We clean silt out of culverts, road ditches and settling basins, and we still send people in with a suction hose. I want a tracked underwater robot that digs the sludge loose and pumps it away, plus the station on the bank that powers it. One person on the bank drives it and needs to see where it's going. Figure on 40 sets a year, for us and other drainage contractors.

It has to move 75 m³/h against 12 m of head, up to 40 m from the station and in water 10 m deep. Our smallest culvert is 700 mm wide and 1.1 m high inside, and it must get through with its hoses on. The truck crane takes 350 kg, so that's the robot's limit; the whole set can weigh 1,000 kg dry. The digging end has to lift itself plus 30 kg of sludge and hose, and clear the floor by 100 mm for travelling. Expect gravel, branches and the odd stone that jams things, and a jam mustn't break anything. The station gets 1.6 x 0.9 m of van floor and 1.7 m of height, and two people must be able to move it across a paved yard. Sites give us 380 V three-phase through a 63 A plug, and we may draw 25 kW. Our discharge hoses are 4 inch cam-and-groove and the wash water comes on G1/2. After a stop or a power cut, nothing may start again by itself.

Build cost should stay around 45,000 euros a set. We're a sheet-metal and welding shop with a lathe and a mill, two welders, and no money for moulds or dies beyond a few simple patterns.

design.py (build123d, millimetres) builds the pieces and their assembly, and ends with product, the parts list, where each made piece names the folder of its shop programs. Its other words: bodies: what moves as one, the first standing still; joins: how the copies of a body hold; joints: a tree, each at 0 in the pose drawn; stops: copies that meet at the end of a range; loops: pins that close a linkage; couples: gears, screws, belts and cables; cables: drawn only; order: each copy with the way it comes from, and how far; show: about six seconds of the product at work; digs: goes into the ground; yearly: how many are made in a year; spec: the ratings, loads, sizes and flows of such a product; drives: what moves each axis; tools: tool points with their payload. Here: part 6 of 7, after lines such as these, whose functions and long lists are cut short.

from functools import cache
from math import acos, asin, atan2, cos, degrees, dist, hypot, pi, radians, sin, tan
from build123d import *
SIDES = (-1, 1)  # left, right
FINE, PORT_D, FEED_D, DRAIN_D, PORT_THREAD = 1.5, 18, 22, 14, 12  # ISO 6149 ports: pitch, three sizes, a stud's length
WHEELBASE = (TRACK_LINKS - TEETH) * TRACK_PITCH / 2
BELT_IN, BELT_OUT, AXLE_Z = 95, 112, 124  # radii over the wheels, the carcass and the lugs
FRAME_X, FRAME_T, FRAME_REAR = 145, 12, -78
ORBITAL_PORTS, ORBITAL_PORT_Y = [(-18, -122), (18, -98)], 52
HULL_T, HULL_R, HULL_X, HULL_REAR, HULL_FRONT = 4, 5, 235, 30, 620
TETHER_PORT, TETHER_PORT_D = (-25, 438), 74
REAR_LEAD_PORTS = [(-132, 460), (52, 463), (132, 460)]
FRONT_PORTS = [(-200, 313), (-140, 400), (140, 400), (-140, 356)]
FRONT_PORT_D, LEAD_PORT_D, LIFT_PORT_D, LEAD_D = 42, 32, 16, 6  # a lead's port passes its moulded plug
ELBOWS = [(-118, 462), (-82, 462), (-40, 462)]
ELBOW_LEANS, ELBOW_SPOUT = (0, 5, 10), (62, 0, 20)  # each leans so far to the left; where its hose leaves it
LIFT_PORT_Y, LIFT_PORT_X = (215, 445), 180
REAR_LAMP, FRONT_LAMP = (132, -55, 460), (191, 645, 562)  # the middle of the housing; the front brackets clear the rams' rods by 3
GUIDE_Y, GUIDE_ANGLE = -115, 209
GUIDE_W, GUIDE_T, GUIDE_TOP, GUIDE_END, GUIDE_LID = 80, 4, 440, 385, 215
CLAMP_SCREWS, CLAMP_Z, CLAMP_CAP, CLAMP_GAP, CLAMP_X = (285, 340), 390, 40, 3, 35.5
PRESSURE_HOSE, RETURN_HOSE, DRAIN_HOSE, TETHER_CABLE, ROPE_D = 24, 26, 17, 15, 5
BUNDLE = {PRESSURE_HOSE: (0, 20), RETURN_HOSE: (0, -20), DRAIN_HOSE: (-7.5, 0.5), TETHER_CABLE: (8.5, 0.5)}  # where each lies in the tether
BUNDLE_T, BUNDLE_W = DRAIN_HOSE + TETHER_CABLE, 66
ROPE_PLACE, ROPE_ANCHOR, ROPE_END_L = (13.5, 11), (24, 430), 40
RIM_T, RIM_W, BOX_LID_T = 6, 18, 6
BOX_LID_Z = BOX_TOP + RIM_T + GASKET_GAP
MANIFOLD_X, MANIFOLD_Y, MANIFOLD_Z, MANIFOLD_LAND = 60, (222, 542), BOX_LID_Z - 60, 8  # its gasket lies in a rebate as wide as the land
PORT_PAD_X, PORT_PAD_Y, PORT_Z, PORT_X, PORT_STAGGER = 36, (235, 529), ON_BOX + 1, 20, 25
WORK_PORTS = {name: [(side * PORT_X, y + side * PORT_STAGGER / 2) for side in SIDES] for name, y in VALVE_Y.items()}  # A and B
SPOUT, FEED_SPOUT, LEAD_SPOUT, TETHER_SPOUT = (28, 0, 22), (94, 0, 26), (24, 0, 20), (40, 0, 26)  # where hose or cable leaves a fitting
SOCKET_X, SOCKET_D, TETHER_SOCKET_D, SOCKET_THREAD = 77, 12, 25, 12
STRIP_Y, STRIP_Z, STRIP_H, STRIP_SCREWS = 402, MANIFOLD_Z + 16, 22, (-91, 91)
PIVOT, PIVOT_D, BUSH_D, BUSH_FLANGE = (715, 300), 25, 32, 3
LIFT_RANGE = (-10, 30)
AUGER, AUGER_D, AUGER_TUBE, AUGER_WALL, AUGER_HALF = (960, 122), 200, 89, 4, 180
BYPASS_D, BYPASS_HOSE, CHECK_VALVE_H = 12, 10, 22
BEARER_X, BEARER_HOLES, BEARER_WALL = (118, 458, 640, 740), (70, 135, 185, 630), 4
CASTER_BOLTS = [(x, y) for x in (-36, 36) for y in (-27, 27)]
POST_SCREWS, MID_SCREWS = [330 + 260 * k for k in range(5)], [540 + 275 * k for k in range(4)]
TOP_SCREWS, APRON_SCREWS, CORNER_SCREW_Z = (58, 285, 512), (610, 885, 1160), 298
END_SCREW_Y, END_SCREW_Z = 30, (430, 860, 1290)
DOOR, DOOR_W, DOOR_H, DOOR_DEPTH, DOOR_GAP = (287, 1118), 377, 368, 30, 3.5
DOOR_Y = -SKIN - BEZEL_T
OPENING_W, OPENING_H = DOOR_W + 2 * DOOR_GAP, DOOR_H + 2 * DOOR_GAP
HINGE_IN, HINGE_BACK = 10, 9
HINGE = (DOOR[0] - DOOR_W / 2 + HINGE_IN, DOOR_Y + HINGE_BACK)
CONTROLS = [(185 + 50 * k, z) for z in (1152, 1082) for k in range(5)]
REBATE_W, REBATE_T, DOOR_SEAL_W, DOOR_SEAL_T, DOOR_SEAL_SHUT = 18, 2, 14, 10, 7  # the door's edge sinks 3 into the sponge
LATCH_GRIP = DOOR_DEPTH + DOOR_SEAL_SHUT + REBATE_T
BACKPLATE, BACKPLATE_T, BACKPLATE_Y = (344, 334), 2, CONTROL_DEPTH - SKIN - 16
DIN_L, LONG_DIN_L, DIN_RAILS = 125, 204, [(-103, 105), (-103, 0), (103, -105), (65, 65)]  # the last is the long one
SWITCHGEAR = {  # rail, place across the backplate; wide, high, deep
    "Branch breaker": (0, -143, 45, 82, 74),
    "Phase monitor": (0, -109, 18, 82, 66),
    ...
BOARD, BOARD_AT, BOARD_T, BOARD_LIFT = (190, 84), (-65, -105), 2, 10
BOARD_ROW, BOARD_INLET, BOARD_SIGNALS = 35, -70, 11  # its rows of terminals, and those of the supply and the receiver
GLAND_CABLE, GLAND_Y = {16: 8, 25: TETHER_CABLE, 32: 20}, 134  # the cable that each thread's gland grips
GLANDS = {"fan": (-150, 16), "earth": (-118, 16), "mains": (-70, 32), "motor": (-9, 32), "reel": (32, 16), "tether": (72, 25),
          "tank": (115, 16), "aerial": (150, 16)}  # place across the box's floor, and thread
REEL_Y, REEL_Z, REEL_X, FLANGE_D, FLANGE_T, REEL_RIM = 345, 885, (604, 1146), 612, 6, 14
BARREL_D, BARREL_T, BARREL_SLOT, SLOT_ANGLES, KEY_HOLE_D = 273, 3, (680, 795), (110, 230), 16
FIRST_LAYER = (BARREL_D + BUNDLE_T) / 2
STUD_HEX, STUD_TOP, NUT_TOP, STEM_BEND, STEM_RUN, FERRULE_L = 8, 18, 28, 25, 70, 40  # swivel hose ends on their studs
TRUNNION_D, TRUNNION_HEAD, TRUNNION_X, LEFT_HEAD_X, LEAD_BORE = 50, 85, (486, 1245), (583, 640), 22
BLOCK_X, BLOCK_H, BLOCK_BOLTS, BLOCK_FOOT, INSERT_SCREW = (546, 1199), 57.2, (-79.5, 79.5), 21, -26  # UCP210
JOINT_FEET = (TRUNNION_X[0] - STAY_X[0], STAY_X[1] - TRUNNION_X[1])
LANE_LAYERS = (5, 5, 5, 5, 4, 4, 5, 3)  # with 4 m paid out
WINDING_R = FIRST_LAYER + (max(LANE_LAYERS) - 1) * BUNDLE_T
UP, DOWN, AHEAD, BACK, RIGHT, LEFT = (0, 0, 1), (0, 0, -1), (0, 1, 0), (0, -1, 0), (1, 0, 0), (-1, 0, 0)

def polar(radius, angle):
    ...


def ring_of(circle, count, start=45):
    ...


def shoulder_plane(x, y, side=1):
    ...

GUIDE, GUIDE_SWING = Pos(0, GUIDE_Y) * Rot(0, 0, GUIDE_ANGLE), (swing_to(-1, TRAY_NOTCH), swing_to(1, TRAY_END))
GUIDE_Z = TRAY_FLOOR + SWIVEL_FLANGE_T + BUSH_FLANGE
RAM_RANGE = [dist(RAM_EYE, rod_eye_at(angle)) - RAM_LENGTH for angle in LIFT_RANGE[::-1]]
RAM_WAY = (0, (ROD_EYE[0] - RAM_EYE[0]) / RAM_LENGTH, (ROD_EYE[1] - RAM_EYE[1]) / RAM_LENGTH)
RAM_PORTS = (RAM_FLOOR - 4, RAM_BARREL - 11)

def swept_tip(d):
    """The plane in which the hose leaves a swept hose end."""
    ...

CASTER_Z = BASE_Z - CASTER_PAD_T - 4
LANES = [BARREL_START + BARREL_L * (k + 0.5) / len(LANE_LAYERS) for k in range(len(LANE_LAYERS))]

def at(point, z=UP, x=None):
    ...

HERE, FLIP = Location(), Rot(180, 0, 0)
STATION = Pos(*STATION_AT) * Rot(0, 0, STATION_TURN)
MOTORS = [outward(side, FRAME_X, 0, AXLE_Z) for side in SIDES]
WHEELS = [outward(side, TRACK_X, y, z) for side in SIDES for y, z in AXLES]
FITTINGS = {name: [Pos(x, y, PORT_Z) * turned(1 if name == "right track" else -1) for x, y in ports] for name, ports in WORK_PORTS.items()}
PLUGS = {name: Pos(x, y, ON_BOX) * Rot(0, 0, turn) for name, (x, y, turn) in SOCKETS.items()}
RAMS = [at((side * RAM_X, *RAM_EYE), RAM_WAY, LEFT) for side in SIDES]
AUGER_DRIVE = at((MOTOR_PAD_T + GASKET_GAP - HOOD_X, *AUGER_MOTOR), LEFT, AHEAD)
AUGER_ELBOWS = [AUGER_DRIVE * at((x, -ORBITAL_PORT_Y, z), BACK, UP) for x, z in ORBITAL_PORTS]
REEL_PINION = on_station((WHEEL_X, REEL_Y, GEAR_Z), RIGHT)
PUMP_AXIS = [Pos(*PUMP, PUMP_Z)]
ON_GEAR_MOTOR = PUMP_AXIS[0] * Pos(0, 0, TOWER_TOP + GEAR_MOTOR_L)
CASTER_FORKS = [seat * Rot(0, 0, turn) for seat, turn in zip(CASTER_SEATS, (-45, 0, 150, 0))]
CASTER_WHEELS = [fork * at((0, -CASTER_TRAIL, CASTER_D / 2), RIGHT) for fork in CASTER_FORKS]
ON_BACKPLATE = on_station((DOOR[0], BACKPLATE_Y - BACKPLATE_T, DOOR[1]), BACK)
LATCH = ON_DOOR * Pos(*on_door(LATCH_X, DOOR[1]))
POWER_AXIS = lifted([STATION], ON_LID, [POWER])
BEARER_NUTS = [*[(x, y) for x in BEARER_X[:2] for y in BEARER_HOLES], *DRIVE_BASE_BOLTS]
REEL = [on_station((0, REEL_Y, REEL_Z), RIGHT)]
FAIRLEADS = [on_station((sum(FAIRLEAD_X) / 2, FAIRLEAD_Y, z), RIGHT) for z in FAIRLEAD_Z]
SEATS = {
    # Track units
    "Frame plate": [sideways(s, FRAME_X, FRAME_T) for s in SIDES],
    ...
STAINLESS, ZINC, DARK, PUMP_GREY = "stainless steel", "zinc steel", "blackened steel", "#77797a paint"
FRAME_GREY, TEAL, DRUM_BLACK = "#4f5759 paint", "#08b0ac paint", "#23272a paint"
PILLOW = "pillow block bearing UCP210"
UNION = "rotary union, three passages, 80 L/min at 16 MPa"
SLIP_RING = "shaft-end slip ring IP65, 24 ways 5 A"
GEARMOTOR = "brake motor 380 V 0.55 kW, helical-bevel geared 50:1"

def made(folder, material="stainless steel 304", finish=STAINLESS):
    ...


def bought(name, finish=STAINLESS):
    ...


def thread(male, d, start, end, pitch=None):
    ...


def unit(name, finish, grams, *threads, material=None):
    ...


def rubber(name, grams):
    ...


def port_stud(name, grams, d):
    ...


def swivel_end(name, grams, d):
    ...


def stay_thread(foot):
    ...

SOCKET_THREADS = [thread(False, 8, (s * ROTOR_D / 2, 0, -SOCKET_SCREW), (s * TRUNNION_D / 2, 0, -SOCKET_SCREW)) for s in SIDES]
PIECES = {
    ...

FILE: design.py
    "Drain stud": port_stud("stud ISO 6149-2 M14 x 1.5 to 12L", 35, DRAIN_D),
    "Feed stud ring": bought("ORING 19.3x2.2", "black rubber"),
    "Drain stud ring": bought("ORING 11.3x2.2", "black rubber"),
    "Hose end": swivel_end("swivel hose end 18L for DN16, with a bent stem", 330, FEED_D),
    "Return hose end": swivel_end("swivel hose end 18L for DN19, with a bent stem", 420, FEED_D),
    "Drain hose end": swivel_end("swivel hose end 12L for DN12, with a bent stem", 170, DRAIN_D),
    "Feed spigot ring": bought("ORING 10.5x1.5", "black rubber"),
    "Drain spigot ring": bought("ORING 7.5x1.5", "black rubber"),
    "Winding": rubber("flat tether 50 m, 66 x 32: hoses of 16 (100R17), 19 (2TE) and 12 mm bore, a 24-core cable and a 5 mm strain rope",
                      86000),
    "Chain wheel": unit("plate sprocket 10B-1, 45 teeth, bore 85, four bolt holes", ZINC, 2400),
    "Chain wheel bolt": bought("ISO4017 M10x25", ZINC),
    "Reel chain": unit("roller chain 10B-1, 98 links", DARK, 1500),
    "Pillow block": unit(PILLOW, "dark grey paint", 1900, material="cast iron"),
    "Pillow insert": unit(PILLOW, "steel", 800, thread(False, 6, (31, 0, INSERT_SCREW), (TRUNNION_D / 2, 0, INSERT_SCREW))),
    "Pillow washer": bought("ISO7089 M16", ZINC),
    "Pillow bolt": bought("ISO4017 M16x90", ZINC),
    "Pillow nut": bought("ISO7040 M16", ZINC),
    "Union body": unit(UNION, ZINC, 5200, stay_thread(JOINT_FEET[0])),
    "Union rotor": unit(UNION, "steel", 1900, *SOCKET_THREADS),
    "Slip ring case": unit(SLIP_RING, "black plastic", 1200, stay_thread(JOINT_FEET[1]), material="aluminium 6061-T6"),
    "Slip ring rotor": unit(SLIP_RING, "aluminium", 600, *SOCKET_THREADS, material="aluminium 6061-T6"),
    "Socket screw": bought("ISO4026 M8x12", DARK),
    "Ring screw": bought("ISO4026 M6x6", DARK),
    "Union stay": made("union_stay", "mild steel S235", FRAME_GREY),
    "Stay bolt": bought("ISO4017 M8x16", ZINC),
    "Drive base": made("drive_base", "mild steel S235", DRUM_BLACK),
    "Drive shim": made("drive_shim", "galvanised steel DX51D", ZINC),
    "Chain guard": made("chain_guard", "mild steel S235", DRUM_BLACK),
    "Chain shield": made("chain_shield", "mild steel S235", FRAME_GREY),

    "Chain cover": made("chain_cover", "mild steel S235", FRAME_GREY),
    "Guard nut": bought("CLINCH M6", ZINC),
    "Guard bolt": bought("ISO4017 M6x10", ZINC),
    "Base bolt": bought("ISO4017 M8x30", ZINC),
    "Gearmotor": unit(GEARMOTOR, "dark grey paint", 18000, material="aluminium A380"),
    "Gearmotor shaft": unit(GEARMOTOR, "steel", 600),
    "Gearmotor bolt": bought("ISO4017 M8x20", ZINC),
    "Fairlead bracket": made("fairlead_bracket", "mild steel S235", FRAME_GREY),
    "Fairlead tube": made("fairlead_tube", "mild steel S235", FRAME_GREY),
    "Fairlead bush": made("fairlead_bush", "acetal (POM)", "black plastic"),
    "Fairlead axle": made("fairlead_axle"),
    "Fairlead bolt": bought("ISO4017 M8x16"),
}

# How it goes together


def n(name, *numbers):
    """Copies of a piece by number; all of them without numbers."""
    return [f"{name}-{k}" for k in numbers or range(1, len(SEATS[name]) + 1)]


def run(name, first, count):
    return n(name, *range(first, first + count))


def every(*names):
    return [copy for name in names for copy in n(name)]


def seat_of(copy):
    name, _, k = copy.rpartition("-")
    return SEATS[name][int(k) - 1]


def way(direction, frame=HERE):
    return [round(v, 5) for v in (frame * Pos(direction)).position - frame.position]


def spot(point, frame=STATION):
    return [round(v, 3) for v in (frame * Pos(point)).position]


def put(copies, direction=UP, travel=60, frame=HERE):
    return [{"put": copies, "from": way(direction, frame), "travel": travel}]


def fit(copies, direction=UP, travel=60):
    """A step in the station's own directions."""
    return put(copies, direction, travel, STATION)


def via(copies, *moves, frame=HERE):
    """A way in of several straight moves (direction, length), told from the piece's place outward."""
    return [{"put": copies, "path": [way(Vector(direction) * length, frame) for direction, length in moves]}]


def one_by_one(copies, direction=UP, travel=60, frame=HERE):
    return [step for copy in copies for step in put([copy], direction, travel, frame)]


def along_axis(copies, travel=40, direction=UP):
    """Each comes in along its own axis, as screws do."""
    ways = {}
    for copy in copies:
        ways.setdefault(tuple(way(direction, seat_of(copy))), []).append(copy)
    return [{"put": batch, "from": list(axis), "travel": travel} for axis, batch in ways.items()]


def group(name, steps, direction=UP, travel=60, frame=HERE):
    return [{"group": name, "steps": steps}, *put(["@" + name], direction, travel, frame)]


def in_place(copies, how):
    return [{"put": copies, "in_place": how}]


def copies_in(steps):
    return [copy for step in steps for copy in (copies_in(step["steps"]) if "steps" in step else step["put"]) if copy[0] != "@"]


def bearing(kind, k):
    return [f"{kind} bearing inner-{k}", f"{kind} bearing outer-{k}"]


def wheel_pieces(k):
    """The turning pieces of the k-th wheel: 1 to 4 on the left, 5 to 8 on the right, each idler last."""
    return n("Roller", k - k // 4) if k % 4 else n("Idler hub", k // 4) + n("Idler disc", k // 4)


def wheel_steps(k, out):
    inside = [-v for v in out]
    steps = one_by_one(wheel_pieces(k), out)
    for end, direction in ((2 * k - 1, inside), (2 * k, out)):
        steps += put(n("Bearing spacer", k), out) * (end == 2 * k) + put(bearing("Wheel", end), direction, 30) + put(n("Wheel seal", end),
                direction, 20)
    if k % 4 == 0:
        steps += group(f"fork {k // 4}",
                       put(n("Crosshead", k // 4)) + put(n("Fork leg", k // 2 - 1), LEFT) + put(n("Fork leg", k // 2), RIGHT), BACK, 140)
    return steps + put(n("Axle", k), inside, 120) + put(n("Axle ring", k), out, 22) + put(n("Axle spacer", k), out, 45)


def track_unit(k, out):
    inside, wheels = [-v for v in out], range(4 * k - 3, 4 * k + 1)
    sprocket = put(n("Sprocket hub", k)) + put(n("Sprocket", k), out) + along_axis(run("Sprocket bolt", 4 * k - 3, 4))
    return [
        *put(n("Frame plate", k)), *put(n("Tie tab", k), BACK), *put(n("Tension block", k), out),
        *put(n("Orbital motor", k) + n("Orbital shaft", k), inside, 80), *along_axis(run("Motor screw", 2 * k - 1, 2), 31),
        *group(f"sprocket {k}", sprocket, out), *put(n("End washer", k), out), *put(n("End bolt", k), out),
        *[step for w in wheels[:-1] for step in group(f"wheel {w}", wheel_steps(w, out), out, 120)],
        {"group": f"idler {k}", "steps": wheel_steps(wheels[-1], out)}, *via([f"@idler {k}"], (AHEAD, 9), (out, 120)),
        *put(n("Tension nut", k), UP, 120), *via(n("Tension screw", k), (BACK, 115), (UP, 130)),
        *along_axis(n("Stud washer", *wheels), 25), *along_axis(n("Stud nut", *wheels), 25),
        *in_place(n("Track", k), "wound"),  # it is endless, and is levered over the wheels with the idler drawn back
        *put(n("Side plate", k), out), *put(n("Axle washer", *wheels), out, 10), *along_axis(n("Outer axle bolt", *wheels)),
    ]


def both(name, travel=60):
    """The left copy from the left, the right one from the right."""
    return put(n(name, 1), LEFT, travel) + put(n(name, 2), RIGHT, travel)


DRIVE_END_STEPS = [
    *put(n("Drive stub")), *put(bearing("Main", 1), LEFT, 60), *put(n("Stub clip"), LEFT, 50), *put(n("Auger housing"), LEFT, 75),
    *put(n("Housing clip"), RIGHT, 90), *put(n("Inner auger seal", 1), RIGHT, 85), *put(n("Outer auger seal"), LEFT, 45),
    *put(n("Stub key", 1) + n("Pinion key"), BACK, 20), *put(n("Housing ring"), RIGHT, 30),
]
IDLE_END_STEPS = [
    *put(n("Idle stub")), *put(bearing("Main", 2), RIGHT, 20), *put(n("Idle housing"), RIGHT, 35), *put(n("Inner auger seal", 2), LEFT, 85),
    *put(n("Stub key", 2), BACK, 20),
]


def earth_point(k):
    return along_axis(n("Earth stud", k), 20, DOWN) + along_axis(n("Earth washer", k), 20) + along_axis(n("Earth nut", k), 20)


def trunnion_steps(k, steps, out):
    """A trunnion takes its pillow block on the bench; both slide across the rail into the drum, which hangs in a sling."""
    steps = [*steps, *fit(n("Pillow block", k) + n("Pillow insert", k), out, 120), *along_axis(n("Ring screw", k), 10)]
    return group(f"trunnion {k}", steps, out, 200, STATION)


def hose_end_step(name, *moves):
    """In by the barrel's slot in moves (length, angle), and onto its stud."""
    off_stud = (UP, BARREL_SLOT[0] - LEFT_HEAD_X[1] - STUD_HEX)
    return via(n(name), off_stud, *[(polar(1, angle), length) for length, angle in moves], frame=REEL[0])


CASTER_PARTS = [[f"Brake caster {part}-{k}" for part in ("plate", "fork", "wheel")] for k in (1, 2, 3, 4)]
HULL_STEPS = [
    *put(n("Hull floor")), *put(n("Cross member"), DOWN), *put(n("Frame pad", 1, 2), LEFT), *put(n("Frame pad", 3, 4), RIGHT),
    *group("left side", put(n("Left side")) + put(run("Deck nut", 1, 6), DOWN, 10), LEFT),
    *group("right side", put(n("Right side")) + put(run("Deck nut", 7, 6), DOWN, 10), RIGHT),
    *put(n("Rear wall"), BACK), *put(n("Front wall"), AHEAD),
    *both("Rear lug"), *both("Front lug"), *both("Ram lug"), *both("Pivot bracket"), *both("Pivot boss"),
    *put(n("Tether tray"), BACK), *put(n("Rear bracket"), BACK), *put(n("Front bracket"), AHEAD), *both("Shoulder strap"), *put(n("Post")),
    *put(n("Post cap")),
]
VALVE_STEPS = [*put(n("Valve tray")), *put(n("Valve end", 1), BACK), *put(n("Valve end", 2), AHEAD), *put(n("Valve rim"))]
VALVE_LID_STEPS = [
    *put(every("Manifold", "Solenoid valve", "Flow valve")), *both("Terminal strip"), *along_axis(n("Strip screw"), 12),
    *put(n("Manifold gasket"), UP, 15), *put(n("Valve lid"), UP, 15), *along_axis(n("Manifold bolt"), 25),
    *put(run("Port elbow", 1, 8) + every("Port tee", "Feed coupling", "Lead connector", "Tether connector"), UP, 15),
]
GUIDE_STEPS = [
    *put(n("Guide foot")), *put(n("Swivel boss")), *put(n("Guide web")), *put(n("Guide cheek", 1), BACK, 40, GUIDE),
    *put(n("Guide cheek", 2), AHEAD, 40, GUIDE), *put(n("Guide lid")), *along_axis(n("Pivot bush", 3, 4), 15, DOWN),
    *put(n("Tether clamp"), DOWN, 100), *along_axis(n("Clamp screw")), *put(n("Clamp insert"), DOWN), *put(n("Clamp cap"), DOWN),
    *along_axis(n("Cap screw"), 60), *along_axis(n("Rope end", 1), 15),
]
AUGER_STEPS = [
    *put(n("Auger tube")), *both("Auger hub"),
    *one_by_one(n("Right flight"), LEFT, 260), *one_by_one(n("Left flight"), RIGHT, 260),
]
HEAD_STEPS = [
    *put(n("Hood")), *put(n("Left cheek"), LEFT), *put(n("Right cheek"), RIGHT), *put(n("Suction duct"), BACK), *both("Duct side"),
    *put(n("Grate seat"), UP, 210),
    *put(n("Pump deck")), *both("Arm spacer"), *both("Lift arm"), *one_by_one(every("Chain case", "Case rim"), LEFT),
    *put(n("Arm boss")), *put(n("Jet pipe"), RIGHT, 520), *along_axis(n("Pivot bush", 1, 2), 15, DOWN),
    *along_axis(every("Nozzle", "Jet plug", "Jet coupling"), 20),
    *put(n("Pad gasket"), RIGHT, 10), *put(run("Pad washer", 1, 4), RIGHT, 10), *put(n("Motor pad"), RIGHT, 10),
    *put(run("Pad washer", 5, 4), RIGHT, 10), *along_axis(n("Pad bolt"), 22), *put(n("Pilot ring", 2), RIGHT, 10),
    *put(n("Orbital motor", 3) + n("Orbital shaft", 3), RIGHT, 58), *along_axis(n("Motor screw", 5, 6), 31),
    *put(n("Port elbow", 9, 10), UP, 15),
    *put(n("Camera", 2)), *put(n("Foot bolt", 6), DOWN, 260), *put(n("Grate"), AHEAD, 30), *along_axis(n("Grate screw"), 35),
    *group("auger", AUGER_STEPS, (0, 0.866, -0.5), 260),
    *group("drive end", DRIVE_END_STEPS, LEFT, 120), *group("idle end", IDLE_END_STEPS, RIGHT, 120),
    *along_axis(n("Housing bolt"), 20), *along_axis(n("Stub screw"), 100),
    *[step for k in (1, 2) for step in group(f"pinion {k}", put(n("Auger pinion", k)) + along_axis(n("Pinion screw", k), 22), LEFT)],
    *in_place(n("Auger chain"), "opened"),
    *put(n("Case gasket"), LEFT, 10), *put(n("Case washer"), LEFT, 10), *put(n("Case cover"), LEFT, 10),
    *along_axis(every("Case bolt", "Case plug"), 15),
]
ROTOR_STEPS = [*put(n("Pump shaft")), *put(bearing("Main", 3), DOWN, 150), *put(n("Pump spacer"), UP, 100),
               *put(bearing("Main", 4), UP, 50), *put(n("Coupling key"), RIGHT, 20), *put(n("Pump coupling"))]
PUMP_STEPS = [
    *put(n("Pump cover")), *put(n("Pump outlet")),
    *group("tower", put(n("Bearing tower")) + put(n("Spigot ring"), DOWN, 15)),
    *along_axis(n("Tower bolt"), 30),
    *put(n("Oil seal"), UP, 150), *group("pump rotor", ROTOR_STEPS, UP, 270), *put(every("Face seal seat", "Face seal head"), DOWN, 80),
    *put(n("Bearing sleeve"), UP, 70), *put(n("Pilot ring", 1), UP, 10),
    *put(n("Impeller key"), RIGHT, 20), *put(n("Impeller"), DOWN), *put(n("Impeller nut"), DOWN, 30), *along_axis(n("Oil plug"), 20),
    *put(every("Gear motor", "Gear motor shaft")), *along_axis(n("Gear motor bolt"), 35),
    *along_axis(n("Check valve"), 15), *along_axis(n("Bypass elbow"), 15), *one_by_one(every("Drain elbow", "Swept elbow"), UP, 15),
]
CRAWLER_STEPS = [
    *HULL_STEPS,
    *group("left track unit", track_unit(1, LEFT), LEFT, 200), *group("right track unit", track_unit(2, RIGHT), RIGHT, 200),
    *via(run("Frame bolt", 1, 8), (RIGHT, 45), (DOWN, 200)), *via(run("Frame bolt", 9, 8), (LEFT, 45), (DOWN, 200)),
    *put(n("Tie plate"), BACK), *along_axis(n("Tie bolt"), 20),
    *group("valve box", VALVE_STEPS, UP, 240), *along_axis(n("Valve box bolt"), 25), *along_axis(n("Valve box nut"), 15),
    *put(n("Valve gasket"), UP, 70), *put(n("Valve lid washer"), UP, 10), *group("valve lid", VALVE_LID_STEPS, UP, 220),
    *along_axis(n("Valve lid bolt"), 20),
    *along_axis(every("Tether grommet", "Lead grommet", "Lift grommet"), 15), *put(n("Hose grommet"), AHEAD, 15),
    *along_axis(n("Bulkhead elbow"), 30),
    *[step for k in (1, 2, 3) for step in via(n("Bulkhead nut", k), (BACK, 22), (RIGHT, 30), (UP, 80))],
    *[step for k in range(1, 5) for step in put(n("Lamp", k) + n("Lamp lens", k))],
    *via(n("Foot bolt", 1, 2), (DOWN, 17), (BACK, 200)), *via(n("Foot bolt", 3, 4), (DOWN, 17), (AHEAD, 200)),
    *put(n("Swivel pin"), UP, 30), *put(n("Stud washer", 9), DOWN, 25), *put(n("Stud nut", 9), DOWN, 25),
    *group("tether guide", GUIDE_STEPS, UP, 60), *put(n("End washer", 3)), *put(n("End bolt", 3)),
    *put(n("Camera", 1)), *via(n("Foot bolt", 5), (DOWN, 17), (BACK, 200)),
    *put(n("Rear cover")), *put(n("Front cover"), UP, 10), *put(n("Deck strap")), *along_axis(n("Deck screw"), 15),
    *group("head", HEAD_STEPS, AHEAD, 200), *both("Pivot pin"), *along_axis(n("Pivot bolt"), 60), *both("Bolt cap", 15),
    *via(n("Pump casing"), (UP, 150), (AHEAD, 60), (UP, 250)), *put(n("Wear plate"), UP, 70), *along_axis(n("Wear plate screw"), 20),
    *put(n("Pump gasket")), *put(n("Casing washer"), UP, 20),
    {"group": "pump", "steps": PUMP_STEPS}, *via(["@pump"], (UP, 80), (AHEAD, 60), (UP, 300)), *along_axis(n("Casing bolt"), 92),
    *[step for k, out in ((1, LEFT), (2, RIGHT)) for step in via(n("Ram barrel", k) + n("Ram rod", k), (UP, 36), (BACK, 45), (out, 120))],
    *both("Ram pin"), *both("Rod pin", 80), *put(n("Pin clip"), UP, 20),
    *put(every("Transmitter", "Transmitter panel", "Transmitter rail", "Transmitter strap"), (0, -0.7, 0.7), 200),
]
FRAME_STEPS = [
    *fit(n("Front left post")), *fit(n("Long rail", 1, 3) + n("Top rail", 1), RIGHT), *fit(n("Front right post"), RIGHT),
    *fit(n("Stub post", 1) + n("Middle post", 1), BACK), *fit(n("Apron rail", 1), BACK),
    *fit(every("Cross rail", "Bearer", "Left bearing rail", "Right bearing rail"), AHEAD),
    *fit(n("Back left post") + n("Back right post"), AHEAD), *fit(n("Long rail", 2, 4) + n("Top rail", 2), AHEAD),
    *fit(n("Stub post", 2) + n("Middle post", 2), AHEAD), *fit(n("Apron rail", 2), AHEAD),
    *fit(n("Rail sleeve")), *fit(n("Corner cap")), *fit(n("Caster pad"), DOWN), *fit(n("Union stay", 1), LEFT),
    *fit(n("Union stay", 2), RIGHT), *group("gauge bracket", fit(n("Gauge bracket")) + earth_point(3), AHEAD, 60, STATION),
    *fit(n("Fairlead bracket"), BACK),
    *fit(n("Chain shield"), RIGHT), *along_axis(every("Panel nut", "Bearer nut"), 20),
]
DRUM_STEPS = [
    *fit(n("Reel barrel")), *fit(n("Reel ramp"), BACK), *fit(n("Reel flange", 1), LEFT), *fit(n("Reel flange", 2), RIGHT),
    *fit(n("Reel rim", 1), LEFT), *fit(n("Reel rim", 2), RIGHT), *fit(n("Rope lug"), RIGHT, 30),
    *fit(n("Reel hub", 1), LEFT), *fit(n("Reel hub", 2), RIGHT), *fit(n("Chain wheel"), LEFT), *along_axis(n("Chain wheel bolt"), 30),
]
DRIVE_STEPS = [
    *fit(n("Drive base")), *fit(n("Chain guard")), *fit(every("Gearmotor", "Gearmotor shaft"), RIGHT), *along_axis(n("Gearmotor bolt"), 22),
    *fit(n("Pinion"), LEFT, 35), *along_axis(n("Pinion screw", 3), 18),
]
TANK_STEPS = [
    *fit(n("Tank half", 1)), *fit(n("Tank half", 2), AHEAD), *fit(n("Tank baffle"), UP, 400), *fit(n("Tank end", 1), LEFT),
    *fit(n("Tank end", 2), RIGHT), *fit(n("Tank skid"), DOWN), *fit(n("Tank rim")), *along_axis(n("Drain boss"), 20),
    *via(n("Cover bar", 1), (RIGHT, 50), (UP, 300), frame=STATION), *via(n("Cover bar", 2), (LEFT, 50), (UP, 300), frame=STATION),
    *along_axis(every("Cleaning cover", "Drain plug"), 20),
    *along_axis(n("Level glass"), 15), *via(n("Lock nut", 3), (RIGHT, 50), (UP, 150), frame=STATION),
    *via(n("Lock nut", 4), (LEFT, 50), (UP, 150), frame=STATION),
    *fit(n("Tank gasket")), *fit(n("Tank washer"), UP, 10), *fit(n("Tank lid")), *along_axis(n("Tank lid bolt"), 35),
    *fit(every("Bell housing", "Oil pump", "Oil pump shaft"), UP, 450),
    *group("motor", fit(every("Power motor", "Power shaft")) + fit(n("Drive coupling"), DOWN, 90) + along_axis(n("Coupling screw"), 30), UP,
           130),
    *[step for k, (x, y) in enumerate(ring_of(2, 4))
      for step in via(n("Power motor bolt", k + 1), (UP, 52), ((x, y, 0), 200), frame=STATION)],
    *fit(every("Return filter", "Relief valve", "Filler breather"), UP, 240),
]
BACKPLATE_STEPS = [
    *fit(n("Backplate")), *along_axis(n("Board standoff"), 15), *earth_point(1), *along_axis(n("Rail nut"), 10),
    *fit(every("DIN rail", "Long DIN rail"), BACK), *along_axis(n("Rail screw"), 15),
    *one_by_one(every(*SWITCHGEAR), BACK, 30, STATION), *fit(n("Driver board"), BACK), *along_axis(n("Board screw"), 10),
]
DOOR_STEPS = [
    *fit(n("Door")), *earth_point(2), *fit(n("Legend plate"), BACK), *fit(every("Red button", "Green button", "Selector"), BACK),
    *fit(n("Contact block"), AHEAD),
    *fit(every("Latch body", "Latch handle"), BACK), *fit(n("Lock nut", 2), AHEAD), *fit(n("Latch cam"), AHEAD),
]
PANEL_STEPS = [
    *fit(n("Control box")), *fit(n("Backplate standoff"), AHEAD, 25), *fit(n("Box side", 1), LEFT), *fit(n("Box side", 2), RIGHT),
    *fit(n("Door rebate"), BACK), *fit(n("Bezel"), BACK), *fit(n("Front panel"), AHEAD, 230),
    *along_axis(n("Vent nut"), 10), *along_axis(every("Exit filter", "Filter fan"), 10), *along_axis(n("Vent screw"), 12),
    *fit(every("Lead gland", "Tether gland", "Mains gland"), DOWN, 15),
    *via(run("Lead gland nut", 1, 5) + every("Tether gland nut", "Mains gland nut"), (UP, 40), (BACK, 180), frame=STATION),
    *group("backplate", BACKPLATE_STEPS, BACK, 210, STATION), *along_axis(n("Backplate bolt"), 20), *fit(n("Door seal"), BACK),
    {"group": "door", "steps": DOOR_STEPS},  # its cam is hooked behind the rebate, and its hinge side swung in
    {**via(["@door"], (LEFT, 12), (BACK, 100), frame=STATION)[0],
     "turn": {"at": spot((DOOR[0] + OPENING_W / 2 - REBATE_W, DOOR_Y + LATCH_GRIP, DOOR[1])), "axis": UP, "angle": 5}},
    *one_by_one(n("Door washer"), BACK, 30, STATION), *along_axis(n("Door pin"), 15), *fit(n("Door clip"), RIGHT, 15),
]
BACK_STEPS = [
    *fit(n("Back panel")), *along_axis(n("Hatch nut"), 10), *earth_point(4), *along_axis(n("Mains inlet"), 110),
    *along_axis(every("Inlet bolt", "Inlet nut"), 20), *fit(n("Hatch"), AHEAD), *along_axis(n("Hatch bolt"), 15),
]
ROOF_STEPS = [*fit(n("Roof")), *fit(n("Aerial")), *fit(n("Lead gland nut", 6), DOWN)]
STATION_STEPS = [
    *FRAME_STEPS,
    *[step for parts in CASTER_PARTS for step in fit(parts, DOWN)],
    *[step for k, (x, _) in enumerate(CASTER_BOLTS * 4, 1)
      for step in via(n("Caster bolt", k), (DOWN, 13), ((-1, 1, 0) if k == 1 else RIGHT if x > 0 else LEFT, 150), frame=STATION)],
    *one_by_one(n("Drive shim"), RIGHT, 50, STATION), *group("reel drive", DRIVE_STEPS, RIGHT, 700, STATION),
    *along_axis(n("Base bolt"), 35),
    {"group": "drum", "steps": DRUM_STEPS}, *via(["@drum"], (RIGHT, 10), (BACK, 700), frame=STATION),
    *trunnion_steps(1, [*fit(n("Left trunnion")), *fit(every("Feed stud ring", "Drain stud ring"), RIGHT, 15),
                        *fit(every("Feed stud", "Drain stud"), RIGHT, 15)], LEFT),
    *trunnion_steps(2, fit(n("Right trunnion")), RIGHT),
    *[step for k, out in ((1, LEFT), (2, LEFT), (3, RIGHT), (4, RIGHT)) for name, copy, away in (
        ("Pillow washer", k, (UP, 5)), ("Pillow bolt", k, (UP, 95)), ("Pillow washer", k + 4, (DOWN, 30)), ("Pillow nut", k, (DOWN, 30)))
      for step in via(n(name, copy), away, (out, 600), frame=STATION)],
    *along_axis(n("Hub screw"), 100), *along_axis(n("Rope end", 2), 15),
    *hose_end_step("Hose end", (320, 150)), *hose_end_step("Drain hose end", (320, 150)),
    *hose_end_step("Return hose end", (60, 200), (320, 140)),
    *in_place(n("Reel chain"), "opened"), *group("chain cover", fit(n("Chain cover")) + along_axis(n("Guard nut"), 10), BACK, 100, STATION),
    *along_axis(n("Guard bolt"), 15),
    *group("union", fit(every("Union body", "Union rotor")) + fit(every("Feed spigot ring", "Drain spigot ring"), RIGHT, 30),
           LEFT, 80, STATION),
    *fit(every("Slip ring case", "Slip ring rotor"), RIGHT, 120),
    *[step for k, out in ((1, UP), (2, UP), (3, RIGHT), (4, RIGHT))
      for step in via(n("Socket screw", k), (BACK if k in (2, 3) else AHEAD, 45), (out, 600), frame=STATION)],
    *along_axis(n("Stay bolt"), 20), *in_place(n("Winding"), "wound"),
    *[step for k in (1, 2) for step in group(f"guide roller {k}",
            [*fit(n("Fairlead tube", k)), *along_axis(run("Fairlead bush", 2 * k - 1, 2)), *fit(n("Fairlead axle", k), RIGHT, 570)], BACK,
            60, STATION)],
    *via(n("Fairlead bolt", 1, 3), (LEFT, 17), (BACK, 80), frame=STATION),
    *via(n("Fairlead bolt", 2, 4), (RIGHT, 17), (BACK, 80), frame=STATION),
    *group("power unit", TANK_STEPS, LEFT, 560, STATION), *along_axis(n("Skid bolt"), 30),
    *fit(n("Cooler"), BACK, 200), *along_axis(n("Cooler bolt"), 25), *fit(n("Gauge"), BACK), *along_axis(n("Lock nut", 1), 15),
    *group("front", PANEL_STEPS, BACK, 250, STATION), *group("back", BACK_STEPS, AHEAD, 120, STATION), *along_axis(n("Panel bolt"), 20),
    *fit(n("Left panel"), LEFT), *fit(n("Right panel"), RIGHT, 180), *fit(n("Panel grommet"), RIGHT, 10),
    *along_axis(n("End panel screw"), 20), *group("roof", ROOF_STEPS), *fit(n("Eye bolt"), UP, 25),
]


def joined(how, first, others):
    """One copy with several, or copy by copy where there are as many of each."""
    pairs = zip(first, others) if len(first) == len(others) else ((first[0], other) for other in others)
    return [[a, b, how] for a, b in pairs]


SIDE_SHEETS = every("Left side", "Right side")
CHEEKS = every("Left cheek", "Right cheek")
FRONT_POSTS, BACK_POSTS = every("Front left post", "Front right post"), every("Back left post", "Back right post")
POSTS = every("Front left post", "Back left post", "Front right post", "Back right post")
NUT_TUBES = [
    *[tube for k, (left, right) in enumerate((FRONT_POSTS, BACK_POSTS), 1)
      for tube in [left] * len(POST_SCREWS) + n("Middle post", k) * len(MID_SCREWS) + n("Top rail", k) * len(TOP_SCREWS) + n("Apron rail",
              k) * len(APRON_SCREWS) + [right]],
    *[post for post in POSTS for _ in END_SCREW_Z], *[f"Bearer-{BEARER_X.index(x) + 1}" for x, _ in BEARER_NUTS],
]
JOINS = [
    # Stainless pieces are TIG welded, then pickled. Screws without a lock nut go in with medium thread locker, and fittings,
    # plugs and screws that reach oil or slurry with thread sealant; neither is listed as a join
    *joined("weld", n("Crosshead", 1, 1, 2, 2), n("Fork leg")), *joined("press", SIDE_SHEETS[:1] * 6 + SIDE_SHEETS[1:] * 6, n("Deck nut")),
    *[join for name in ("Tie tab", "Tension block") for join in joined("weld", n("Frame plate"), n(name))],
    *joined("weld", n("Idler hub"), n("Idler disc")),
    *joined("weld", n("Hull floor"), SIDE_SHEETS + every("Cross member", "Rear wall", "Front wall")),
    *joined("weld", n("Cross member", 1, 2, 1, 2), n("Frame pad")),
    *joined("weld", n("Rear wall"), SIDE_SHEETS + every("Tether tray", "Rear bracket")),
    *joined("weld", n("Front wall"), SIDE_SHEETS + n("Front bracket")),
    *[join for name in ("Rear lug", "Front lug", "Ram lug", "Pivot bracket", "Shoulder strap")
      for join in joined("weld", SIDE_SHEETS, n(name))], *joined("weld", n("Pivot bracket"), n("Pivot boss")),
    *joined("weld", n("Post"), n("Shoulder strap", 2) + n("Post cap")),
    *[join for name in ("Guide foot", "Guide web", "Guide lid") for join in joined("weld", n(name), n("Guide cheek"))],
    *joined("weld", n("Guide foot"), n("Swivel boss")), *joined("press", n("Swivel boss"), n("Pivot bush", 3, 4)),
    *joined("weld", n("Valve tray"), every("Valve end", "Valve rim")), *joined("weld", n("Valve rim"), n("Valve end")),
    *joined("weld", n("Hood"), CHEEKS + every("Pump deck", "Suction duct", "Duct side")),
    *joined("weld", n("Suction duct"), every("Duct side", "Pump deck")),
    *joined("weld", n("Duct side"), n("Grate seat")), *joined("weld", n("Suction duct"), n("Grate seat")),
    *joined("weld", n("Pump deck"), every("Lift arm", "Duct side")), *joined("weld", CHEEKS, n("Arm spacer")),
    *joined("weld", n("Lift arm"), n("Arm spacer")),
    *joined("weld", n("Lift arm"), n("Arm boss")), *joined("weld", n("Jet pipe"), CHEEKS),
    *joined("weld", n("Left cheek"), n("Chain case")), *joined("weld", n("Case rim"), n("Chain case")), [*n("Chain case"), "weld"],
    *joined("weld", n("Auger tube"), every("Auger hub", "Left flight", "Right flight")),
    *joined("weld", n("Pump cover"), n("Pump outlet")),
    *[join for k in range(1, 9) for name in ("Wheel bearing outer", "Wheel seal")
      for join in joined("press", wheel_pieces(k)[:1], run(name, 2 * k - 1, 2))],
    *joined("press", n("Lift arm"), n("Pivot bush", 1, 2)), *joined("press", n("Pivot bolt"), n("Bolt cap")),
    *joined("press", n("Auger housing"), n("Main bearing outer", 1) + n("Inner auger seal", 1) + n("Outer auger seal")),
    *joined("press", n("Idle housing"), n("Inner auger seal", 2)),
    *joined("press", every("Drive stub", "Idle stub"), n("Main bearing inner", 1, 2)),
    *joined("press", n("Pump shaft"), n("Main bearing inner", 3, 4)),
    *joined("press", n("Bearing tower"), every("Face seal seat", "Oil seal")), *joined("press", n("Pump shaft"), n("Face seal head")),
    *joined("rests", n("Transmitter"), n("Rear cover")),
    # The station's steel is MAG welded, then painted; its sheets are tacked with TIG.
    *[join for posts, k in ((FRONT_POSTS, 1), (BACK_POSTS, 2)) for rail in n("Long rail", k, k + 2) + n("Top rail", k)
      for join in joined("weld", [rail], posts)],
    *[join for k in range(1, 7) for join in joined("weld", n("Cross rail", k), POSTS[:2] if k % 2 else POSTS[2:])],
    *joined("weld", n("Cross rail", 7), n("Top rail")),
    *[join for rails in (n("Long rail", 3, 4), n("Top rail"), n("Apron rail")) for join in joined("weld", n("Middle post"), rails)],
    *joined("weld", n("Apron rail"), POSTS[2:]),
    *[join for rails in (n("Long rail", 1, 2), n("Long rail", 3, 4)) for join in joined("weld", n("Stub post"), rails)],
    *[join for bearer in n("Bearer") for join in joined("weld", [bearer], n("Long rail", 3, 4))],
    *joined("weld", n("Left bearing rail"), every("Middle post", "Chain shield") + n("Union stay", 1)),
    *joined("weld", n("Right bearing rail"), POSTS[2:] + n("Union stay", 2)),
    *joined("weld", n("Left bearing rail", 1, 1) + n("Right bearing rail", 1, 1), n("Rail sleeve")),
    *joined("weld", POSTS, n("Corner cap")), *joined("weld", POSTS, n("Caster pad")),
    *joined("weld", n("Long rail", 1, 2, 1, 2), n("Caster pad")), *joined("weld", n("Middle post", 1), n("Gauge bracket")),
    *joined("weld", n("Apron rail", 1), n("Fairlead bracket")),
    *joined("weld", n("Middle post", 1) + n("Front right post"), n("Fairlead bracket")),
    *joined("weld", n("Tank half"), every("Tank end", "Tank baffle", "Tank skid", "Tank rim")), [*n("Tank half"), "weld"],
    *joined("weld", n("Tank rim"), n("Tank end")), *joined("weld", n("Tank end"), n("Drain boss")),
    *joined("weld", n("Reel barrel"), n("Reel flange")), *joined("weld", n("Reel flange"), n("Reel rim")),
    *joined("weld", n("Reel flange"), n("Reel hub")), *joined("weld", n("Reel barrel"), every("Reel ramp", "Rope lug")),
    *joined("weld", n("Reel flange", 1), n("Rope lug")),
    *joined("weld", n("Drive base"), n("Chain guard")), *joined("weld", n("Bezel"), every("Control box", "Box side", "Front panel")),
    *joined("weld", n("Control box"), every("Box side", "Door rebate")), *joined("weld", n("Door rebate"), n("Box side")),
    *joined("glue", n("Door rebate"), n("Door seal")), *joined("press", n("Box side", 1, 1, 1, 1, 2, 2, 2, 2), n("Vent nut")),
    *joined("press", n("Control box"), n("Backplate standoff")),
    *joined("press", n("Backplate"), every("Board standoff", "Rail nut") + n("Earth stud", 1)),
    *joined("press", every("Door", "Gauge bracket", "Back panel"), n("Earth stud", 2, 3, 4)),
    *joined("press", n("Chain cover"), n("Guard nut")), *joined("press", n("Back panel"), n("Hatch nut")),
    *joined("press", n("Fairlead tube", 1, 1, 2, 2), n("Fairlead bush")),
    *joined("crimp", NUT_TUBES, every("Panel nut", "Bearer nut")),  # rivet nuts, upset behind the wall
    *[[every("DIN rail", "Long DIN rail")[rail], f"{name}-1", "snap"] for name, (rail, *_) in SWITCHGEAR.items()],
]


# How it moves

SIDE_NAMES = {1: "left", 2: "right"}
WHEEL_NAMES = {k: f"{SIDE_NAMES[(k + 3) // 4]} " + (f"roller {k % 4}" if k % 4 else "idler") for k in range(1, 9)}
AUGER_TURNS = [*copies_in(AUGER_STEPS), *every("Drive stub", "Idle stub", "Stub key", "Pinion key", "Stub screw", "Stub clip"),
               *n("Main bearing inner", 1, 2), "Auger pinion-1", "Pinion screw-1"]
MOVING = {
    **{f"{side} sprocket": [*n("Orbital shaft", k), *n("Sprocket hub", k), *n("Sprocket", k), *run("Sprocket bolt", 4 * k - 3, 4),
                            *n("End washer", k), *n("End bolt", k)] for k, side in SIDE_NAMES.items()},
    **{name: wheel_pieces(k) + run("Wheel bearing outer", 2 * k - 1, 2) + run("Wheel seal", 2 * k - 1, 2)
       for k, name in WHEEL_NAMES.items()},
    **{f"{side} barrel": n("Ram barrel", k) for k, side in SIDE_NAMES.items()},
    **{f"{side} rod": n("Ram rod", k) for k, side in SIDE_NAMES.items()},
    "tether arm": copies_in(GUIDE_STEPS),
    "auger": AUGER_TURNS,
    "auger pinion": ["Orbital shaft-3", "Auger pinion-2", "Pinion screw-2"],
    "impeller": [*every("Pump shaft", "Impeller", "Impeller key", "Impeller nut", "Coupling key", "Pump coupling", "Gear motor shaft",
                        "Face seal head"), *n("Main bearing inner", 3, 4)],
    "reel": [*copies_in(DRUM_STEPS),
             *every("Left trunnion", "Right trunnion", "Feed stud", "Drain stud", "Feed stud ring", "Drain stud ring", "Hose end",
                    "Return hose end", "Drain hose end", "Feed spigot ring", "Drain spigot ring", "Hub screw", "Winding", "Pillow insert",
                    "Ring screw", "Union rotor", "Slip ring rotor", "Socket screw"), "Rope end-2"],
    "reel pinion": ["Gearmotor shaft-1", "Pinion-1", "Pinion screw-3"],
    **{f"guide roller {k}": n("Fairlead tube", k) + run("Fairlead bush", 2 * k - 1, 2) for k in (1, 2)},
    "oil pump": every("Power shaft", "Drive coupling", "Coupling screw", "Oil pump shaft"),
    **{f"swivel {k}": [fork] for k, (_, fork, _) in enumerate(CASTER_PARTS, 1)},
    **{f"caster {k}": [wheel] for k, (_, _, wheel) in enumerate(CASTER_PARTS, 1)},
    "latch": every("Latch handle", "Latch cam"),
}
BODIES = dict(MOVING)
for body, copies in (
    ("head", [*copies_in(HEAD_STEPS + PUMP_STEPS),
              *every("Pump casing", "Wear plate", "Wear plate screw", "Pump gasket", "Casing washer", "Casing bolt", "Rod pin"),
              *n("Pin clip", 3, 4)]),
    ("crawler", copies_in(CRAWLER_STEPS)),
    ("door", copies_in(DOOR_STEPS)),
    ("station", copies_in(STATION_STEPS)),
):
    taken = {copy for others in BODIES.values() for copy in others}
    BODIES = {body: [copy for copy in copies if copy not in taken], **BODIES}


def hinge(name, on, moves, point, axis=RIGHT, **more):
    return {"name": name, "type": "hinge", "on": on, "moves": moves, "at": list(point), "axis": list(axis), **more}


ALONG_STATION = way(RIGHT, STATION)
DOOR_SWING = 2 * degrees(atan2(HINGE_IN + DOOR_GAP, HINGE_BACK))
JOINTS = [
    # Nothing guides the crawler: it drives and steers on its tracks, as far as its 50 m of tether reach
    {"name": "travel", "type": "slide", "on": "station", "moves": "crawler", "at": [0, WHEELBASE / 2, 0], "axis": AHEAD, "range": [0, 600]},
    *[hinge(f"{side} track", "crawler", f"{side} sprocket", MOTORS[k - 1].position, LEFT) for k, side in SIDE_NAMES.items()],
    *[hinge(name, "crawler", name, WHEELS[k - 1].position, LEFT) for k, name in WHEEL_NAMES.items()],
    hinge("lift", "crawler", "head", (0, *PIVOT), range=LIFT_RANGE),
    hinge("tether arm", "crawler", "tether arm", (0, GUIDE_Y, GUIDE_Z), UP, range=GUIDE_SWING, holds_by="load"),  # it trails the tether
    *[hinge(f"{side} ram swing", "crawler", f"{side} barrel", RAMS[k - 1].position, range=[-5, 6]) for k, side in SIDE_NAMES.items()],
    *[{"name": f"{side} ram", "type": "slide", "on": f"{side} barrel", "moves": f"{side} rod", "at": list(RAMS[k - 1].position),
       "axis": RAM_WAY, "range": RAM_RANGE} for k, side in SIDE_NAMES.items()],
    hinge("auger", "head", "auger", (0, *AUGER), LEFT),
    hinge("auger pinion", "head", "auger pinion", AUGER_DRIVE.position, LEFT),
    hinge("impeller", "head", "impeller", PUMP_AXIS[0].position, UP),
    hinge("reel", "station", "reel", spot((sum(REEL_X) / 2, REEL_Y, REEL_Z)), ALONG_STATION),
    hinge("reel pinion", "station", "reel pinion", REEL_PINION.position, ALONG_STATION),
    *[hinge(f"guide roller {k}", "station", f"guide roller {k}", FAIRLEADS[k - 1].position, ALONG_STATION) for k in (1, 2)],
    hinge("oil pump", "station", "oil pump", POWER_AXIS[0].position, UP),
    *[hinge(f"swivel {k}", "station", f"swivel {k}", fork.position + (0, 0, CASTER_Z), UP) for k, fork in enumerate(CASTER_FORKS, 1)],
    *[hinge(f"caster {k}", f"swivel {k}", f"caster {k}", wheel.position, way(UP, wheel)) for k, wheel in enumerate(CASTER_WHEELS, 1)],
    hinge("door", "station", "door", spot((*HINGE, DOOR[1])), DOWN, range=[0, DOOR_SWING], after={"latch": 90}),
    hinge("latch", "door", "latch", LATCH.position, way(AHEAD, STATION), holds_by=["Latch cam-1", "Door rebate-1"]),
]
COUPLES = [
    *[{"follows": f"{side} idler", "drive": f"{side} track", "between": [f"Idler disc-{k}", f"Sprocket-{k}"], "belt": f"Track-{k}"}
      for k, side in SIDE_NAMES.items()],
    {"follows": "auger pinion", "drive": "auger", "between": ["Auger pinion-2", "Auger pinion-1"], "belt": "Auger chain-1"},
    {"follows": "reel pinion", "drive": "reel", "between": ["Pinion-1", "Chain wheel-1"], "belt": "Reel chain-1"},
]
DRIVES = [
    *[{"joint": f"{side} track", "by": [f"Orbital motor-{k}", f"Orbital shaft-{k}"], "rated": 250, "peak": 300, "speed": 156}
      for k, side in SIDE_NAMES.items()],
    # One cylinder is named for both, at 8 MPa against 1.5 MPa in the return; their check valves are the brake
    {"joint": "lift", "by": ["Ram barrel-1", "Ram rod-1"], "rated": 420, "peak": 490, "speed": 13, "brake": True},
    {"joint": "auger", "by": ["Orbital motor-3", "Orbital shaft-3"], "rated": 240, "peak": 290, "speed": 600},
    # Rated at the pressure that the tether leaves at full flow
    {"joint": "impeller", "by": ["Gear motor-1", "Gear motor shaft-1"], "rated": 40, "peak": 57, "speed": 13200},
    {"joint": "oil pump", "by": ["Power motor-1", "Power shaft-1"], "rated": 143, "peak": 300, "speed": 8820},
    {"joint": "reel", "by": ["Gearmotor-1", "Gearmotor shaft-1"], "rated": 370, "peak": 550, "speed": 56, "brake": True},
]


# Hoses and cables


def rounded(corners, radius):
    """(corner's number, point, direction) along straights whose corners have this radius, or what there is room for."""
    points = [Vector(c) for c in corners]
    ways = [(b - a).normalized() for a, b in zip(points, points[1:])]
    halves = [0, *[tan(radians(u.get_angle(v)) / 2) for u, v in zip(ways, ways[1:])], 0]
    room = [(b - a).length / max(h0 + h1, 1e-6) for a, b, h0, h1 in zip(points, points[1:], halves, halves[1:])]
    path = [(0, points[0], ways[0])]
    for k, (p, u, v) in enumerate(zip(points[1:], ways, ways[1:]), 1):
        r = min(radius, room[k - 1], room[k])
        if halves[k] > 1e-3:
            crown = p + (v - u).normalized() * r * (hypot(1, halves[k]) - 1)
            path += [(k, p - u * r * halves[k], u), (k, crown, (u + v).normalized()), (k, p + v * r * halves[k], v)]
    path.append((len(ways), points[-1], ways[-1]))
    return [here for here, before in zip(path, [None, *path]) if not before or (here[1] - before[1]).length > 1]


def cable(d, finish, path, bodies):
    """bodies: from which corner on each body carries it."""
    through = [[bodies[max(k for k in bodies if k <= corner)], [round(v, 2) for v in point], [round(v, 4) for v in direction]]
               for corner, point, direction in path]
    return {"d": d, "finish": finish, "through": through}


def on_crawler(d, corners, finish="black rubber", then={}, bend=4):
    return cable(d, finish, rounded(corners, bend * d), {0: "crawler", **then})


def in_station(d, corners, finish="black rubber", then={}, frame=STATION, bend=4):
    return cable(d, finish, rounded([spot(c, frame) for c in corners], bend * d), {0: "station", **then})


# The tether is a tied bundle: pressure, return, case drain, a cable of 24 cores, and a wire rope that takes its pull.
ELBOW_Y = HULL_FRONT - 24
TETHER_WAY = [
    *[spot((LANES[5] - x, REEL_Y - WINDING_R * y, REEL_Z + WINDING_R * z))
      for x, y, z in ((0, -1, -0.02), (0, -1, 1), (4, 1, 1), (24, 1.02, -0.15))],
    *[spot(p) for p in ((912, 126, 564), (735, -110, 542), (585, -275, 34), (705, -545, 34), (925, -540, 34))],
    *[spot((u, 0, z), GUIDE) for u, z in ((510, CLAMP_Z - 25), (GUIDE_END, CLAMP_Z), (GUIDE_LID, CLAMP_Z))],
    (-22, -177, 561), (TETHER_PORT[0] - 1, 12, TETHER_PORT[1] + 5), (TETHER_PORT[0], HULL_REAR + 6, TETHER_PORT[1]),
]
TO_ARM, IN_CLAMP, PAST_ARM = 9, 10, 12  # corners of that way
TETHER_TWIST = {4: -10, 5: -2, 6: -10, 7: -13, 8: -2, 11: 9, 12: 15, 13: 16, 14: 16}  # degrees in 100 mm, about these corners

TIES = [(4, 20), (9, 15), (13, 25), (14, 25), (19, 0)]  # section, and how far past it
WINDING_TIES = [(0, 186), (1, 160), (1, 201), (2, 172), (3, 148), (3, 193), (4, 166), (6, 180)]  # lane, and angle


def lead_out(seat, spout, run):
    """Where a hose or cable leaves a fitting, and a corner straight ahead of it."""
    return [spot(spout, seat), spot((spout[0] + run, *spout[1:]), seat)]


TETHER_ENDS = {  # the way on inside the hull
    **{d: lead_out(seat, FEED_SPOUT, 30)[::-1] for d, seat in zip((RETURN_HOSE, PRESSURE_HOSE), SEATS["Feed coupling"])},
    DRAIN_HOSE: [(-17, 115, 469), (-50, 225, 470), (-50, 530, 470), *[(ELBOWS[2][0], y, ELBOWS[2][1]) for y in (570, ELBOW_Y)]],
    TETHER_CABLE: [(-5, 130, 367), *lead_out(SEATS["Tether connector"][0], TETHER_SPOUT, 44)[::-1]],
}


@cache
def tether_sections():
    """Planes across the bundle, from the reel to the hull. It stands on edge in the clamp, and twists to lie flat at both ends."""
    path, sections = rounded(TETHER_WAY, 330), {}
    clamp = min(k for k, (corner, *_) in enumerate(path) if corner > IN_CLAMP)
    for onward in (range(clamp, -1, -1), range(clamp, len(path))):
        across, before = Vector(way(AHEAD, GUIDE)), path[clamp][1]
        for k in onward:
            corner, point, direction = path[k]
            twist = TETHER_TWIST.get(corner, 0) / 100 * (k != clamp)
            across = (across - direction * across.dot(direction)).normalized()
            across, before = across.rotate(Axis((0, 0, 0), direction), twist * (point - before).dot(direction)), point
            sections[k] = (corner, Plane(point, x_dir=across, z_dir=-direction), radians(twist))
    return [sections[k] for k in sorted(sections)]


def in_bundle(place):
    """The way of one line, which winds round the others where the bundle twists."""
    v, w = place
    return [(corner, plane.from_local_coords(place), ((plane.x_dir * w - plane.y_dir * v) * twist - plane.z_dir).normalized())
            for corner, plane, twist in tether_sections()]


def tether_line(d):
    path = in_bundle(BUNDLE[d])
    _, end, onward = path[-1]
    path += [(len(TETHER_WAY), *rest) for _, *rest in rounded([end, end + onward * 30, *TETHER_ENDS[d]], 150)[1:]]
    return cable(d, "#4a4a46 rubber", path, {0: "station", TO_ARM: "tether arm", PAST_ARM: "crawler"})


def strain_rope():
    """It leaves the bundle before the clamp, for its stud in the clamp's face."""
    stud = SEATS["Rope end"][0]
    path = [here for here in in_bundle(ROPE_PLACE) if here[0] <= TO_ARM][:-1]
    path.append((TO_ARM, Vector(spot((0, 0, ROPE_END_L), stud)), Vector(way(DOWN, stud))))
    return cable(ROPE_D, STAINLESS, path, {0: "station", TO_ARM: "tether arm"})


def tie(plane, angles, body):
    """Round the flat bundle, whose width lies along the plane's y."""
    ends = {a: Vector(0, (BUNDLE_W - BUNDLE_T) / 2 * SIDES[sin(radians(a)) > 0]) + Vector(polar(BUNDLE_T / 2 + 1.5, a)) for a in angles}
    path = [(0, plane.from_local_coords(ends[a]), plane.x_dir * -sin(radians(a)) + plane.y_dir * cos(radians(a))) for a in angles]
    return cable(3, "white plastic", path, {0: body})


def tether_tie(section, past):
    return tie(tether_sections()[section][1].offset(-past), (5, 90, 175, 185, 270, 355, 361), "station")


def winding_tie(lane, angle):
    radial = REEL[0] * Rot(0, 0, angle) * at((FIRST_LAYER + (LANE_LAYERS[lane] - 1) * BUNDLE_T, 0, LANES[lane]), AHEAD)
    return tie(Plane(radial), (-60, -5, 5, 60), "reel")


# Both hoses of each motor, and of the cylinders, start at the A and B ports of one valve.


def travel_hose(side, k):
    """Over the valve box's side, back through the floor, and to a travel motor."""
    (up, along), lane = ORBITAL_PORTS[1 - k], 152 + 18 * k
    start = spot(SPOUT, FITTINGS["right track" if side > 0 else "left track"][k])
    x, z, (_, y, top), over = side * (FRAME_X + along), AXLE_Z + side * up, start, 300 + 22 * k
    return on_crawler(13, [start, (side * lane, y, top), (side * lane, y, over), (side * lane, 165 - 22 * k, over), (x, 102, over),
                           (x, 102, z), (x, ORBITAL_PORT_Y, z)])


def lift_hose(side, k):
    """Each of the lift's two tees feeds the same end of both cylinders."""
    (x, y), top = WORK_PORTS["lift"][1 - k], PORT_Z + SPOUT[2]
    ram, port = RAMS[side > 0], shoulder_plane(LIFT_PORT_X, LIFT_PORT_Y[k], side)
    inside = [(side * 100, y, top)] if k else [(side * 130, y, top), (side * 130, y, 375), (side * 130, LIFT_PORT_Y[k] + 45, 375)]
    loop = [(0, 85, RAM_PORTS[k] - 45), (0, 75, RAM_PORTS[k])] if k else [(side * -45, 75, -75), (0, 85, RAM_PORTS[k])]
    corners = [(x + side * SPOUT[0], y, top), *inside, *[port.from_local_coords((0, 0, z)) for z in (-42 if k else -52, 45 if k else 75)],
               *[spot(p, ram) for p in (*loop, (0, 24, RAM_PORTS[k]))]]
    return on_crawler(8, corners, "#6a6a66 rubber", {len(inside) + 4: SIDE_NAMES[1 + (side > 0)] + " barrel"}, 6)


def auger_hose(k):
    """Through the front wall, and along the head's left side."""
    start, (x, z), end = spot(SPOUT, FITTINGS["auger"][k]), FRONT_PORTS[0], spot(SPOUT, AUGER_ELBOWS[k])
    (_, y, top), z, lane = start, z + 17 * k - 8, -184 - 18 * k
    return on_crawler(15, [start, (-172, y, top), (-180, y, z), (x, 560, z), (x, 700, z), (lane, 800, end[2] + 14 * k), (lane, *end[1:]),
                           end], then={5: "head"})


def pump_line(k):
    """From the flow valve to a bulkhead elbow."""
    start, (x, z) = spot(SPOUT, FITTINGS["slurry pump"][k]), ELBOWS[k]
    return on_crawler(18, [start, (x, *start[1:]), (x, ELBOW_Y - 12, z), (x, ELBOW_Y, z)])


# Over the whole lift, the two compact DN16 hoses (least bend radius 75) bend on 76 or more, and the drain (65) on 68
# Both DN16 hoses wear abrasion sleeves, which are left off
PUMP_HOSES = [  # diameter, finish, straight runs off its two ends, corners between them
    (PRESSURE_HOSE, "#3a3a3a rubber", (27, 49), [(-131, 641, 645), (-133, 687, 795)]),  # 425 long
    (PRESSURE_HOSE, "#3a3a3a rubber", (25, 45), [(-104, 632, 630), (-100, 638, 784)]),  # 395 long
    (DRAIN_HOSE, "black rubber", (41, 42), [(-73, 568, 668), (71, 548, 741)]),  # 445 long
]


def pump_hose(k):
    """From a bulkhead elbow it rises freely and arches over to the pump's motor."""
    d, finish, (first, last), corners = PUMP_HOSES[k]
    end = Plane([*SEATS["Swept elbow"], *SEATS["Drain elbow"]][k] * swept_tip(DRAIN_D if d == DRAIN_HOSE else PORT_D).location)
    path = rounded([*lead_out(SEATS["Bulkhead elbow"][k], ELBOW_SPOUT, first), *corners, end.offset(last).origin, end.origin], 20 * d)
    arch = [here for here in path if here[0] > 1][1:]
    return cable(d, finish, [path[0], *arch], {0: "crawler", 1: "head"})


BYPASS_RUNS, BYPASS_LOOP = (68, 70), (85, -115, -50)  # straight runs off its two ends, and the corner between them


def bypass_hose():
    """Compact DN6 (least bend radius 40). When the impeller runs on with its valve shut, the motor draws its own outflow through it."""
    first, last = (Plane(seat * swept_tip(BYPASS_D).location) for seat in SEATS["Bypass elbow"])
    corners = [first.origin, first.offset(BYPASS_RUNS[0]).origin, spot(BYPASS_LOOP, ON_GEAR_MOTOR), last.offset(BYPASS_RUNS[1]).origin,
               last.origin]
    return cable(BYPASS_HOSE, "#6a6a66 rubber", rounded(corners, 60), {0: "head"})


def lead(name, run, onward, then={}):
    return on_crawler(LEAD_D, [*lead_out(PLUGS[name], LEAD_SPOUT, run), *onward], then=then)


def to_stern(k, reach, rise=0):
    """Out by a port of the rear wall, and up by rise to its lamp or camera."""
    x, z = REAR_LEAD_PORTS[k]
    return [(x, 150, z), *[(x, 20, z), (x, -8, z + rise)] * bool(rise), (x, REAR_LAMP[1] + reach, z + rise)]


def to_front_lamp(side):
    (x, y, z), (port_x, port_z) = FRONT_LAMP, FRONT_PORTS[2]
    return [(side * port_x, 594, port_z), (side * port_x, 645, port_z), (side * port_x, 645, 505), (side * port_x, 555, 505),
            (side * x, 555, z), (side * x, y - 61, z)]


def to_strip(d, corners, side, y):
    """Inside the valve box, onto the face of a terminal strip."""
    x = MANIFOLD_X + STRIP_H
    return on_crawler(d, [*corners, (side * (x + 9), y, STRIP_Z), (side * x, y, STRIP_Z)], "grey plastic")


def coil_lead(side, y, reach=68, drop=56):
    z = MANIFOLD_Z - drop
    return to_strip(3, [(side * reach, y, z), (side * 91, y, z), (side * 91, y + 25 * (1 - 2 * (y > STRIP_Y + 50)), z)], side,
                    y + 25 * (1 - 2 * (y > STRIP_Y + 50)))


def socket_lead(x, y, d=3):
    side, under = 1 if x > 0 else -1, BOX_LID_Z + BOX_LID_T - SOCKET_THREAD
    along = min(max(y, STRIP_Y - 80), STRIP_Y + 80)
    return on_crawler(d, [(x, y, under), (x, y, under - 14), (side * 72, along + 14 * (y == along), under - 14),
                          (side * 72, along + 14 * (y == along), STRIP_Z + 12)], "grey plastic")


def terminal(name, end, x=0, depth=40):
    """A point on the top (1) or bottom (-1) of a piece of switchgear, on the backplate."""
    rail, along, _, high, _ = SWITCHGEAR[name]
    return Vector(along + x, DIN_RAILS[rail][1] + end * high / 2, depth)


def panel_wire(d, corners, finish="black plastic", then={}):
    return in_station(d, corners, finish, then, ON_BACKPLATE)


def jumper(d, a, b, rise, finish="black plastic"):
    """From one terminal to another, by way of a level beyond both."""
    return panel_wire(d, [a, (a.X, rise, a.Z), (b.X, rise, b.Z), b], finish)


def to_board(d, start, lane, x, row, finish):
    """By way of a level, onto a terminal in the board's top (1) or bottom (-1) row."""
    x, z = BOARD_AT[0] + x, BOARD_AT[1] + row * BOARD_ROW
    return panel_wire(d, [start, (start.X, lane, start.Z), (x, lane, start.Z), (x, z, start.Z), (x, z, BOARD_FACE)], finish)


def box_lead(name, inside, drop, outside, finish="black rubber"):
    """From points on the backplate through its gland in the control box's floor, down to drop, and on through the station."""
    x, thread_d = GLANDS[name]
    corners = [*[spot(c, ON_BACKPLATE) for c in (*inside, (x, 16 - OPENING_H / 2, LEAD_Z))], spot((DOOR[0] + x, GLAND_Y, drop)),
               *map(spot, outside)]
    return in_station(GLAND_CABLE[thread_d], corners, finish, frame=HERE)


DOOR_WIRING = [  # each control: the device that its pair ends on, the terminal there, and the level along which the pair runs
    ("Safety relay", (1, -4, 50), 56),  # stop everything
    ("Safety relay", (1, 0, 50), 56),  # reset
    ("Motor starter", (-1, -22, 76), -54),  # start the pump, across the holding contact
    ("Receiver", (1, -20, 76), -54),  # radio or door
    ("Fuse row", (1, -6, 24), 56),  # lamps
    ("Receiver", (1, -16, 76), -54),  # pump on load
    ("Motor starter", (-1, -18, 76), -54),  # stop the pump
    ("Reel inverter", (-1, 8, 76), -54),  # wind in
    ("Reel inverter", (-1, 12, 76), -54),  # pay out
    ("Reel inverter", (-1, 16, 76), -54),  # stop the reel
]


def door_lead(k):
    (x, z), (name, place, level) = (CONTROLS[k][0] - DOOR[0], CONTROLS[k][1] - DOOR[1]), DOOR_WIRING[k]
    start, lane, back = terminal(name, *place), BACKPLATE_Y - BACKPLATE_T - 52, BACKPLATE_Y - BACKPLATE_T - 40
    return panel_wire(2, [start, (start.X, level, start.Z), (-176, level, start.Z), (-176, z, 100), (-176, z, lane), (x, z, lane),
                          (x, z, back)], BLUE, {4: "door"})
